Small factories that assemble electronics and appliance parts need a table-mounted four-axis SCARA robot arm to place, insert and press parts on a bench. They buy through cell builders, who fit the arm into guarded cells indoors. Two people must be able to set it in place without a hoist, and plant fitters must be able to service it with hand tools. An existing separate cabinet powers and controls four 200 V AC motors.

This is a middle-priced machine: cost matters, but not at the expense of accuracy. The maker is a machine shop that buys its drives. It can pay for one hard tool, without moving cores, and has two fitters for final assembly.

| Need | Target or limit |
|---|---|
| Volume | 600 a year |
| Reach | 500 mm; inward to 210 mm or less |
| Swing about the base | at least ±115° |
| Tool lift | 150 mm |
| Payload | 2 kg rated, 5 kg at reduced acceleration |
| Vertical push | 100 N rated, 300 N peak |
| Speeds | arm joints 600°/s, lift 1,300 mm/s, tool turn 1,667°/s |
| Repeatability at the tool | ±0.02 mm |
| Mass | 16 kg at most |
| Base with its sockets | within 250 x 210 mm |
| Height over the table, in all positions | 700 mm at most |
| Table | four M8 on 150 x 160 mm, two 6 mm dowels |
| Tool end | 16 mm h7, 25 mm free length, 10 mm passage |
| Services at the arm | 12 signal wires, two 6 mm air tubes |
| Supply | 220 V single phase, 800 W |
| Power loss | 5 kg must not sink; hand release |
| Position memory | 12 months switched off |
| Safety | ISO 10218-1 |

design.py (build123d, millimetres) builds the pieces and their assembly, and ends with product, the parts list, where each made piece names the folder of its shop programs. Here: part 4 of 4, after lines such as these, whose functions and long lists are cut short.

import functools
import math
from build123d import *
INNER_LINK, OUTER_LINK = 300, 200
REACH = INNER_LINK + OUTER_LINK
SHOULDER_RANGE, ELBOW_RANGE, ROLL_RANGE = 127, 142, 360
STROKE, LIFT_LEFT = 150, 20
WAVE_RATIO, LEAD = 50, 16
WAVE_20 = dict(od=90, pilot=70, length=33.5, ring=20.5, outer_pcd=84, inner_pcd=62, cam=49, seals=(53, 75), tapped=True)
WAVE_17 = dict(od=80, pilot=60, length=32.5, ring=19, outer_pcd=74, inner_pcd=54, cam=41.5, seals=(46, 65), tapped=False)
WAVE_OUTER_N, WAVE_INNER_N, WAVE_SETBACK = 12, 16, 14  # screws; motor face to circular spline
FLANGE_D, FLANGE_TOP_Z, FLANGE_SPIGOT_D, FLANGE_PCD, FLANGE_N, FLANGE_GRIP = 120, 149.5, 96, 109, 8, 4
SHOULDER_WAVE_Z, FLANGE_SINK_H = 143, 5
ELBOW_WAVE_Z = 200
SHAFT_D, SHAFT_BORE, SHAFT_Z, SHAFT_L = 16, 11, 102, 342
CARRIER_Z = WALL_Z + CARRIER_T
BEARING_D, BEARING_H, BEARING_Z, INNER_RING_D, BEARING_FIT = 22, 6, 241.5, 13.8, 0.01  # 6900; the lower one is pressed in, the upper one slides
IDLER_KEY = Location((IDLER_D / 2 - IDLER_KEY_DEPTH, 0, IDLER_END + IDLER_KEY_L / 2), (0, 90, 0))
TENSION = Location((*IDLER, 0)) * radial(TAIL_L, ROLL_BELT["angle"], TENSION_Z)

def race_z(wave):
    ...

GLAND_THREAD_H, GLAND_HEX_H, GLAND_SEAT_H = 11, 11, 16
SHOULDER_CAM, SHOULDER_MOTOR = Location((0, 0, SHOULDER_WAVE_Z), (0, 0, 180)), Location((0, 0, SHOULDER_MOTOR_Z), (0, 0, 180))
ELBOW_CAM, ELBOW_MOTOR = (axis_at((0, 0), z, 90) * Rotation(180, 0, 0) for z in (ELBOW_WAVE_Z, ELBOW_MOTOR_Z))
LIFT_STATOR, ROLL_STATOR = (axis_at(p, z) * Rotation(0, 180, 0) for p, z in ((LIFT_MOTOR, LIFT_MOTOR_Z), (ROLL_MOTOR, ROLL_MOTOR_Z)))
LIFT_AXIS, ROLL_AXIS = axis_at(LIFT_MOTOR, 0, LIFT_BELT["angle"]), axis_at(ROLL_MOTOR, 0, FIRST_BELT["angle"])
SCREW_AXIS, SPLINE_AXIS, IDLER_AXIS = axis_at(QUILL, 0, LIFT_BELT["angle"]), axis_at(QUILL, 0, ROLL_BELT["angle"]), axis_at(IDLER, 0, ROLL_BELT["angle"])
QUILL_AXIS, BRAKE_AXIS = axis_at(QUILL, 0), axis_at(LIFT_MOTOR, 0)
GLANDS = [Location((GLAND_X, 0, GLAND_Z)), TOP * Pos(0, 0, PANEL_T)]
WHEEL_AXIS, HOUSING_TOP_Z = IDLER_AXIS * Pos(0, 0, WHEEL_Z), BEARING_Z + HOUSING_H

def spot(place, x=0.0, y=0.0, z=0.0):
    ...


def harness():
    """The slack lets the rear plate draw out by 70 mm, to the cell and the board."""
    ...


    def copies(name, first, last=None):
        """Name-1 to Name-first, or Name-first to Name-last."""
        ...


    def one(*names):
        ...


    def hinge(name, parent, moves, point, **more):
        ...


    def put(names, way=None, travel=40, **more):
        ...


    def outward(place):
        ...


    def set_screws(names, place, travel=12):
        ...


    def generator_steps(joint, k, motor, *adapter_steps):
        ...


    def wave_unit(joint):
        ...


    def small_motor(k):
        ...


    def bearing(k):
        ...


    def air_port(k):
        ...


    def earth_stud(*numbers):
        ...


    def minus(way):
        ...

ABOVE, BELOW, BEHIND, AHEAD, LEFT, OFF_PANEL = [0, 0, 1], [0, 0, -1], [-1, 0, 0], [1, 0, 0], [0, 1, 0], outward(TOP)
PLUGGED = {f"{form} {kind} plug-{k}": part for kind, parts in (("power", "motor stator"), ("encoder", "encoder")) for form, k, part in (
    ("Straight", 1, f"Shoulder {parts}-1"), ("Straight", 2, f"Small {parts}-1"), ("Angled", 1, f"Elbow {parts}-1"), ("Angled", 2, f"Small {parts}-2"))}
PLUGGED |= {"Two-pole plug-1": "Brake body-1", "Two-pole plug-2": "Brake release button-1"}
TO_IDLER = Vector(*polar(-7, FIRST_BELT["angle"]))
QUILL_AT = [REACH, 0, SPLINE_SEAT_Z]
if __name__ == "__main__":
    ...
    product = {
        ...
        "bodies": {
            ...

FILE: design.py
            "spline nut": one("Spline nut", "Spline pulley", "Lower buffer") + copies("Pulley screw", 4),
            "quill": one("Screw spline shaft") + copies("Stop collar", 2) + copies("Collar screw", 2) + copies("Snap ring", 2),
            "screw nut": one("Screw nut", "Screw pulley") + copies("Pulley screw", 5, 8),
            "lift rotor": one("Small motor rotor", "Lift pulley", "Brake disc") + copies("Pulley flange", 2) + copies("Set screw", 2),
            "idler": one("Idler shaft", "Idler wheel", "Belt washer", "Idler spacer", "Wheel key")
            + [copy for name in ("Idler bearing inner ring", "Idler end washer", "Idler lock washer", "Idler end screw") for copy in copies(name, 2)],
            "roll rotor": ["Small motor rotor-2", "Roll motor pulley-1"] + copies("Set screw", 3, 4),
        },
        "joins": [["Cap O-ring-1", "Inner arm-1", "press"], ["Cap O-ring-1", "Shoulder cap-1", "press"],  # the ring lies in the cap's groove and holds it by friction
                  ["Lower buffer-1", "Spline nut-1", "glue"], ["Upper buffer-1", "Buffer seat-1", "glue"],
                  *[[f"{joint} pad-{k}", part, "glue"] for joint, part in (("Shoulder", "Base-1"), ("Elbow", "Outer arm frame-1")) for k in (1, 2)],
                  ["Stop pin-1", "Inner arm-1", "press"], *[[name, "User panel-1", "press"] for name in copies("Panel standoff", 6)], ["Cable tie-1", "Elbow motor stator-1", "tie"],
                  ["Lithium cell-1", "Cell holder-1", "snap"], *[[f"Cable insert-{k}", f"Conduit fitting-{k}", "press"] for k in (1, 2)],
                  *[[name, "Lift pulley-1", "stake"] for name in copies("Pulley flange", 2)],
                  *[[name, "Outer arm frame-1", "press"] for name in copies("Dowel", 2)],
                  ["Idler bearing outer ring-1", "Idler housing-1", "press"],
                  *[[name, "Idler shaft-1", "press"] for name in copies("Idler bearing inner ring", 2)],
                  *[[name, "Screw spline shaft-1", "clamp"] for name in copies("Stop collar", 2) + copies("Snap ring", 2)],
                  *[[plug, part, "snap"] for plug, part in PLUGGED.items()]],
        "joints": [  # the ranges are the controller's: the pads are met 1.8 and 1.3 degrees past them, and the collars meet their buffers 2 mm past
            hinge("shoulder", "base", "inner arm", (0, 0, SHOULDER_WAVE_Z + race_z(WAVE_20)), range=[-SHOULDER_RANGE, SHOULDER_RANGE]),
            hinge("elbow", "inner arm", "outer arm", (INNER_LINK, 0, ELBOW_WAVE_Z - race_z(WAVE_17)), range=[-ELBOW_RANGE, ELBOW_RANGE]),
            hinge("roll", "outer arm", "spline nut", QUILL_AT, range=[-ROLL_RANGE, ROLL_RANGE]),
            {"name": "lift", "type": "slide", "on": "spline nut", "moves": "quill", "at": QUILL_AT, "axis": [0, 0, 1], "range": [LIFT_LEFT - STROKE, LIFT_LEFT]},
            hinge("shoulder motor", "base", "shoulder rotor", spot(SHOULDER_MOTOR)),
            hinge("elbow motor", "outer arm", "elbow rotor", spot(ELBOW_MOTOR)),
            hinge("screw nut", "outer arm", "screw nut", spot(QUILL_AXIS, z=CARRIER_Z)),
            hinge("lift motor", "outer arm", "lift rotor", spot(LIFT_STATOR)),
            hinge("idler", "outer arm", "idler", spot(IDLER_AXIS, z=BEARING_Z)),
            hinge("roll motor", "outer arm", "roll rotor", spot(ROLL_STATOR)),
            hinge("base swivel", "base", "base swivel", spot(GLANDS[0], z=GLAND_HEX_H), slack=True),
            hinge("arm swivel", "outer arm", "arm swivel", spot(GLANDS[1], z=GLAND_HEX_H), slack=True, axis=OFF_PANEL)],
        "couples": [
            {"follows": "shoulder motor", "drive": "shoulder", "ratio": -WAVE_RATIO, "between": ["Shoulder wave generator-1", "Shoulder flexspline-1"], "unit": True},
            {"follows": "elbow motor", "drive": "elbow", "ratio": WAVE_RATIO, "between": ["Elbow wave generator-1", "Elbow flexspline-1"], "unit": True},
            {"follows": "screw nut", "drive": "lift", "ratio": -360 / LEAD, "between": ["Screw nut-1", "Screw spline shaft-1"], "unit": True},
            {"follows": "lift motor", "drive": "screw nut", "between": ["Lift pulley-1", "Screw pulley-1"], "belt": "Lift belt-1"},
            {"follows": "idler", "drive": "roll", "between": ["Idler shaft-1", "Spline pulley-1"], "belt": "Roll belt-1"},
            {"follows": "roll motor", "drive": "idler", "between": ["Roll motor pulley-1", "Idler wheel-1"], "belt": "Roll motor belt-1"}],
        "drives": [
            {"joint": "shoulder", "by": ["Shoulder motor stator-1", "Shoulder motor rotor-1"], "rated": 25, "peak": 55, "speed": 600, "brake": False},
            {"joint": "elbow", "by": ["Elbow motor stator-1", "Elbow motor rotor-1"], "rated": 21, "peak": 44, "speed": 600, "brake": False},
            {"joint": "lift", "by": ["Small motor stator-1", "Small motor rotor-1"], "rated": 100, "peak": 300, "speed": 1300, "brake": True, "with": "roll"},
            {"joint": "roll", "by": ["Small motor stator-2", "Small motor rotor-2"], "rated": 5, "peak": 15, "speed": 1667, "brake": False}],
        "tools": [{"on": "Screw spline shaft-1", "at": [REACH, 0, SHAFT_Z], "payload_kg": 2}],
        # Rails, all from the control cabinet, which holds their fuses; its two-channel stop and guard circuit cuts the motor phases and the brake's output:
        #   4 servo drives, 200 V three-phase and earth, by 16 pins of the power socket and one screened 4 x 0.5 mm2 cable each; the screens are clamped to its shell.
        #     The first two are held to what their reducers bear: shoulder 1.3 A (2.9 peak), elbow 1.3 A (2.8), lift 0.9 A (2.7), roll 0.9 A (2.7)
        #   24 V 0.25 A, brake output, by 2 pins and the brake lead; by 2 more, the panel's button switches a steady 24 V to the same output
        #   5 V 0.5 A and four serial lines, by the encoder socket to the board, and from there one screened 6-core cable to each encoder; the board joins the screens
        #   3.6 V 0.2 mA, from the lithium cell through the board's resistor and diode to the four encoders; its 0.22 F holds them for 10 minutes without the cell
        #   24 V user signals, 16 x 0.2 mm2 from socket to socket, which takes an angled hood at the base; two 6 mm air tubes
        #   earth, 1.5 mm2 from 1 pin of the power socket to the rear plate, and from there to base and outer arm; each terminal has a screw of its own
        "cables": harness(),
        "order": [
            put("Base-1"), put("Earth terminal-5", ABOVE, 140), put("Lock washer-5", ABOVE, 140), put("Earth screw-5", ABOVE, 140),
            {"group": "shoulder motor", "steps": generator_steps("Shoulder", 1, SHOULDER_MOTOR)},
            {"group": "shoulder drive", "steps": [
                put(wave_unit("Shoulder")), put("Shoulder inner O-ring-1", BELOW, 10), put("Shoulder flange-1", BELOW, 20), put(copies("Shoulder spline screw", WAVE_INNER_N), BELOW, 30),
                put("@shoulder motor", BELOW, 50), put(copies("Large motor screw", 4), BELOW, 110), put("Shoulder outer O-ring-1", ABOVE, 10)]},
            put("@shoulder drive", ABOVE, 130), put(copies("Flange screw", FLANGE_N), ABOVE, 50), put(one("Straight power plug", "Straight encoder plug"), BEHIND, 100),
            put("Shoulder pad-1", LEFT, 15), put("Shoulder pad-2", minus(LEFT), 15), put(one("Conduit fitting", "Conduit swivel"), ABOVE, 30), put("Cable insert-1", ABOVE, 50),
            {"group": "inner arm", "steps": [put("Inner arm-1"), put(copies("Stop screw", 2), BELOW, 25), put("Stop pin-1", ABOVE, 25)]},
            {"group": "cap", "steps": [put("Shoulder cap-1"), put("Cap O-ring-1", BELOW, 10)]},
            put("@inner arm", ABOVE), put(copies("Shoulder arm screw", WAVE_OUTER_N), ABOVE, 30), put("@cap", ABOVE, 15),
            {"group": "elbow reducer", "steps": [put(wave_unit("Elbow")), put("Elbow outer O-ring-1", BELOW, 10), put("Elbow inner O-ring-1", ABOVE, 10)]},
            put("@elbow reducer", ABOVE), put(copies("Elbow arm screw", WAVE_OUTER_N), ABOVE, 50),
            {"group": "frame", "steps": [put("Outer arm frame-1"), put(copies("Elbow pad", 2), BELOW, 15)]},
            put("@frame", ABOVE), put(copies("Elbow spline screw", WAVE_INNER_N), ABOVE, 30),
            {"group": "elbow motor", "steps": generator_steps(
                "Elbow", 2, ELBOW_MOTOR, put("Elbow adapter-1", BELOW, 35), put(copies("Large motor screw", 5, 8), ABOVE, 90), put("Adapter O-ring-1", BELOW, 25))},
            put("@elbow motor", ABOVE, 50), put(copies("Adapter screw", 4), ABOVE, 30),
            put(one("Spline nut", "Spline nut bearing ring"), ABOVE, 110), put(copies("Ring screw", 6), ABOVE, 90),
            put("Spline pulley-1", ABOVE, 70), put(copies("Pulley screw", 4), ABOVE, 70),
            put(copies("Roll post", 3) + copies("Dowel", 2), ABOVE, 30),
            {"group": "lift pulley", "steps": [put("Lift pulley-1"), put("Pulley flange-1", BELOW, 20), put("Pulley flange-2", ABOVE, 15)]},
            {"group": "lift motor", "steps": [
                put("Lift motor plate-1"), put(small_motor(1), ABOVE), put(copies("Small motor screw", 2), ABOVE, 80), put("@lift pulley", BELOW, 30), *set_screws(copies("Set screw", 2), LIFT_AXIS)]},
            # The shaft is pressed into the lower bearing against a tube in the housing's bore; the upper bearing is pressed on last, with the shaft's end on the anvil.
            {"group": "idler", "steps": [
                put("Idler housing-1"), put(bearing(1), BELOW, 10), put("Belt washer-1", BELOW, 10), put("Idler shaft-1", BELOW, 50), put("Idler spacer-1", ABOVE),
                put("Wave washer-1", ABOVE, 10), put(bearing(2), ABOVE, 10), put("Idler end washer-1", ABOVE, 10), put("Idler lock washer-1", ABOVE, 10), put("Idler end screw-1", ABOVE, 15)]},
            # On the bench: the screw nut never leaves its shaft. The lift belt is fitted and tensioned here, and the roll belts are hung on the slackened idler.
            {"group": "carrier", "steps": [
                put(one("Screw spline shaft", "Screw nut", "Screw nut bearing ring")), put("Nut carrier-1", BELOW, 180), put("Buffer seat-1", ABOVE, 175),
                put(copies("Seat screw", 6), ABOVE, 30), put("Upper buffer-1", ABOVE, 155), put("Screw pulley-1", BELOW, 160), put(copies("Pulley screw", 5, 8), BELOW, 30),
                put("@lift motor", BELOW, 80), put("Lift belt-1", in_place="threaded"), put(copies("Brake spacer", 3), BELOW, 30), put(one("Brake body", "Brake disc"), BELOW, 20),
                put(copies("Brake screw", 3), BELOW, 50), put("@idler", ABOVE, 75), put(copies("Slot washer", 4, 11), ABOVE, 15), put(copies("Slot screw", 4, 11), ABOVE, 20),
                put("Tension screw-1", outward(TENSION), 20), put("Roll belt-1", in_place="threaded"), put("Wheel key-1", outward(WHEEL_AXIS * IDLER_KEY), 10),
                put("Idler wheel-1", BELOW, 20), put("Idler end washer-2", BELOW, 10), put("Idler lock washer-2", BELOW, 10), put("Idler end screw-2", BELOW, 15),
                put("Roll motor belt-1", in_place="threaded")]},
            # The spline nut's balls are caged, and the spline grooves run out at the tool's end. The roll belt is led over its pulley's chamfer through the open side of the wall.
            put("@carrier", ABOVE, 200), put(copies("Carrier screw", 5), ABOVE, 50),
            {"group": "roll motor", "steps": [
                put("Roll motor plate-1"), put(small_motor(2), ABOVE), put(copies("Small motor screw", 3, 4), ABOVE, 80),
                put("Roll motor pulley-1", BELOW, 25), *set_screws(copies("Set screw", 3, 4), ROLL_AXIS)]},
            put("@roll motor", path=[list(TO_IDLER), [0, 0, 13], list(-TO_IDLER), [0, 0, 120]]), put(copies("Slot washer", 3), ABOVE, 110), put(copies("Slot screw", 3), ABOVE, 120),
            put("Lower buffer-1", BELOW, 70), put("Stop collar-1", BELOW, 45), put("Snap ring-1", BELOW, 35), put("Stop collar-2", ABOVE, 15), put("Snap ring-2", ABOVE, 10),
            put(copies("Collar screw", 2), LEFT, 25),
            {"group": "panel", "steps": [
                put("User panel-1"), put(copies("Panel standoff", 6), OFF_PANEL, 15), put(["Conduit fitting-2", "Conduit swivel-2"], OFF_PANEL, 20), put("Brake release button-1", OFF_PANEL, 25),
                put(one("Conduit lock nut", "Button nut"), minus(OFF_PANEL), 20), put("Two-pole plug-2", minus(OFF_PANEL), 15),
                put("Cable insert-2", OFF_PANEL, 50), put("User socket-2", minus(OFF_PANEL), 15), put(copies("Jack screw", 5, 6), OFF_PANEL, 15),
                put(air_port(3), minus(OFF_PANEL), 25), put(air_port(4), minus(OFF_PANEL), 25), put(copies("Air fitting nut", 3, 4), OFF_PANEL, 25)]},
            {"group": "bracket", "steps": [
                put("Panel bracket-1"), put("@panel", OFF_PANEL, 35), put(copies("Panel lock washer", 6), minus(OFF_PANEL), 10), put(copies("Panel screw", 6), minus(OFF_PANEL), 15), *earth_stud(4)]},
            put("@bracket", ABOVE, 240), put(copies("Bracket lock washer", 4), ABOVE, 140), put(copies("Bracket screw", 4), ABOVE, 140),
            put(one("Angled power plug", "Angled encoder plug"), LEFT, 15), put(["Straight power plug-2", "Straight encoder plug-2", "Two-pole plug-1"], BEHIND, 8),
            put(["Angled power plug-2", "Angled encoder plug-2"], path=[[-5, 0, 0], [0, -45, 0]]), put("Cable tie-1", in_place="tied"),
            # The cover's window passes over the panel, so the cover slides up the conduit with every lead plugged in.
            put("Cover-1", ABOVE, 240), put(copies("Cover washer", 6), OFF_PANEL, 10), put(copies("Cover screw", 6), OFF_PANEL, 20),
            {"group": "tray", "steps": [
                put("Battery tray-1"), put(copies("Board standoff", 4) + one("Cell holder"), ABOVE, 15), put("Battery board-1", ABOVE, 15),
                put(copies("Board screw", 6), ABOVE, 15), put("Lithium cell-1", ABOVE, 15)]},
            {"group": "rear plate", "steps": [
                put("Rear plate-1"), put(air_port(1), AHEAD, 25), put(air_port(2), AHEAD, 25), put(copies("Air fitting nut", 2), BEHIND, 25),
                put("Power socket-1", BEHIND, 20), put(copies("Power socket screw", 4), BEHIND, 30), put(copies("Power socket nut", 4), AHEAD, 15),
                put(one("User socket", "Encoder socket"), AHEAD, 15), put(copies("Jack screw", 4), BEHIND, 15), *earth_stud(1, 2, 3),
                put("@tray", AHEAD, 25), put(copies("Tray lock washer", 2), BEHIND, 10), put(copies("Tray screw", 2), BEHIND, 15)]},
            put("@rear plate", BEHIND, 80), put(copies("Rear plate lock washer", 4), BEHIND, 10), put(copies("Rear plate screw", 4), BEHIND, 20)],
        "show": [
            {"move": {"shoulder": -55, "elbow": -70, "roll": 90, "lift": LIFT_LEFT}, "seconds": 1},
            {"move": {"lift": -90}, "seconds": 0.5}, {"move": {"lift": LIFT_LEFT}, "seconds": 0.5},
            {"move": {"shoulder": 75, "elbow": 80, "roll": -270}, "seconds": 1.6},
            {"move": {"lift": -90}, "seconds": 0.5}, {"move": {"roll": -90}, "seconds": 0.5}, {"move": {"lift": LIFT_LEFT}, "seconds": 0.5},
            {"move": {"shoulder": 0, "elbow": 0, "roll": 0, "lift": 0}, "seconds": 1}],
        "stands": False,
        "mounted": ["Base-1"],
        "spec": {"grams": 13500,
                 "volts": 220, "watts": 800,
                 "loads": [{"on": "Screw spline shaft-1", "newtons": 50, "way": [0, 0, -1], "at": [REACH, 0, SHAFT_Z]},  # the largest payload, 5 kg
                           {"on": "Screw spline shaft-1", "newtons": 300, "way": [0, 0, 1], "at": [REACH, 0, SHAFT_Z]},  # the lift's peak thrust
                           {"on": "Screw spline shaft-1", "newtons": 110, "way": [0, 1, 0], "at": [REACH, 0, SHAFT_Z]}]},  # the shoulder's peak torque
    }
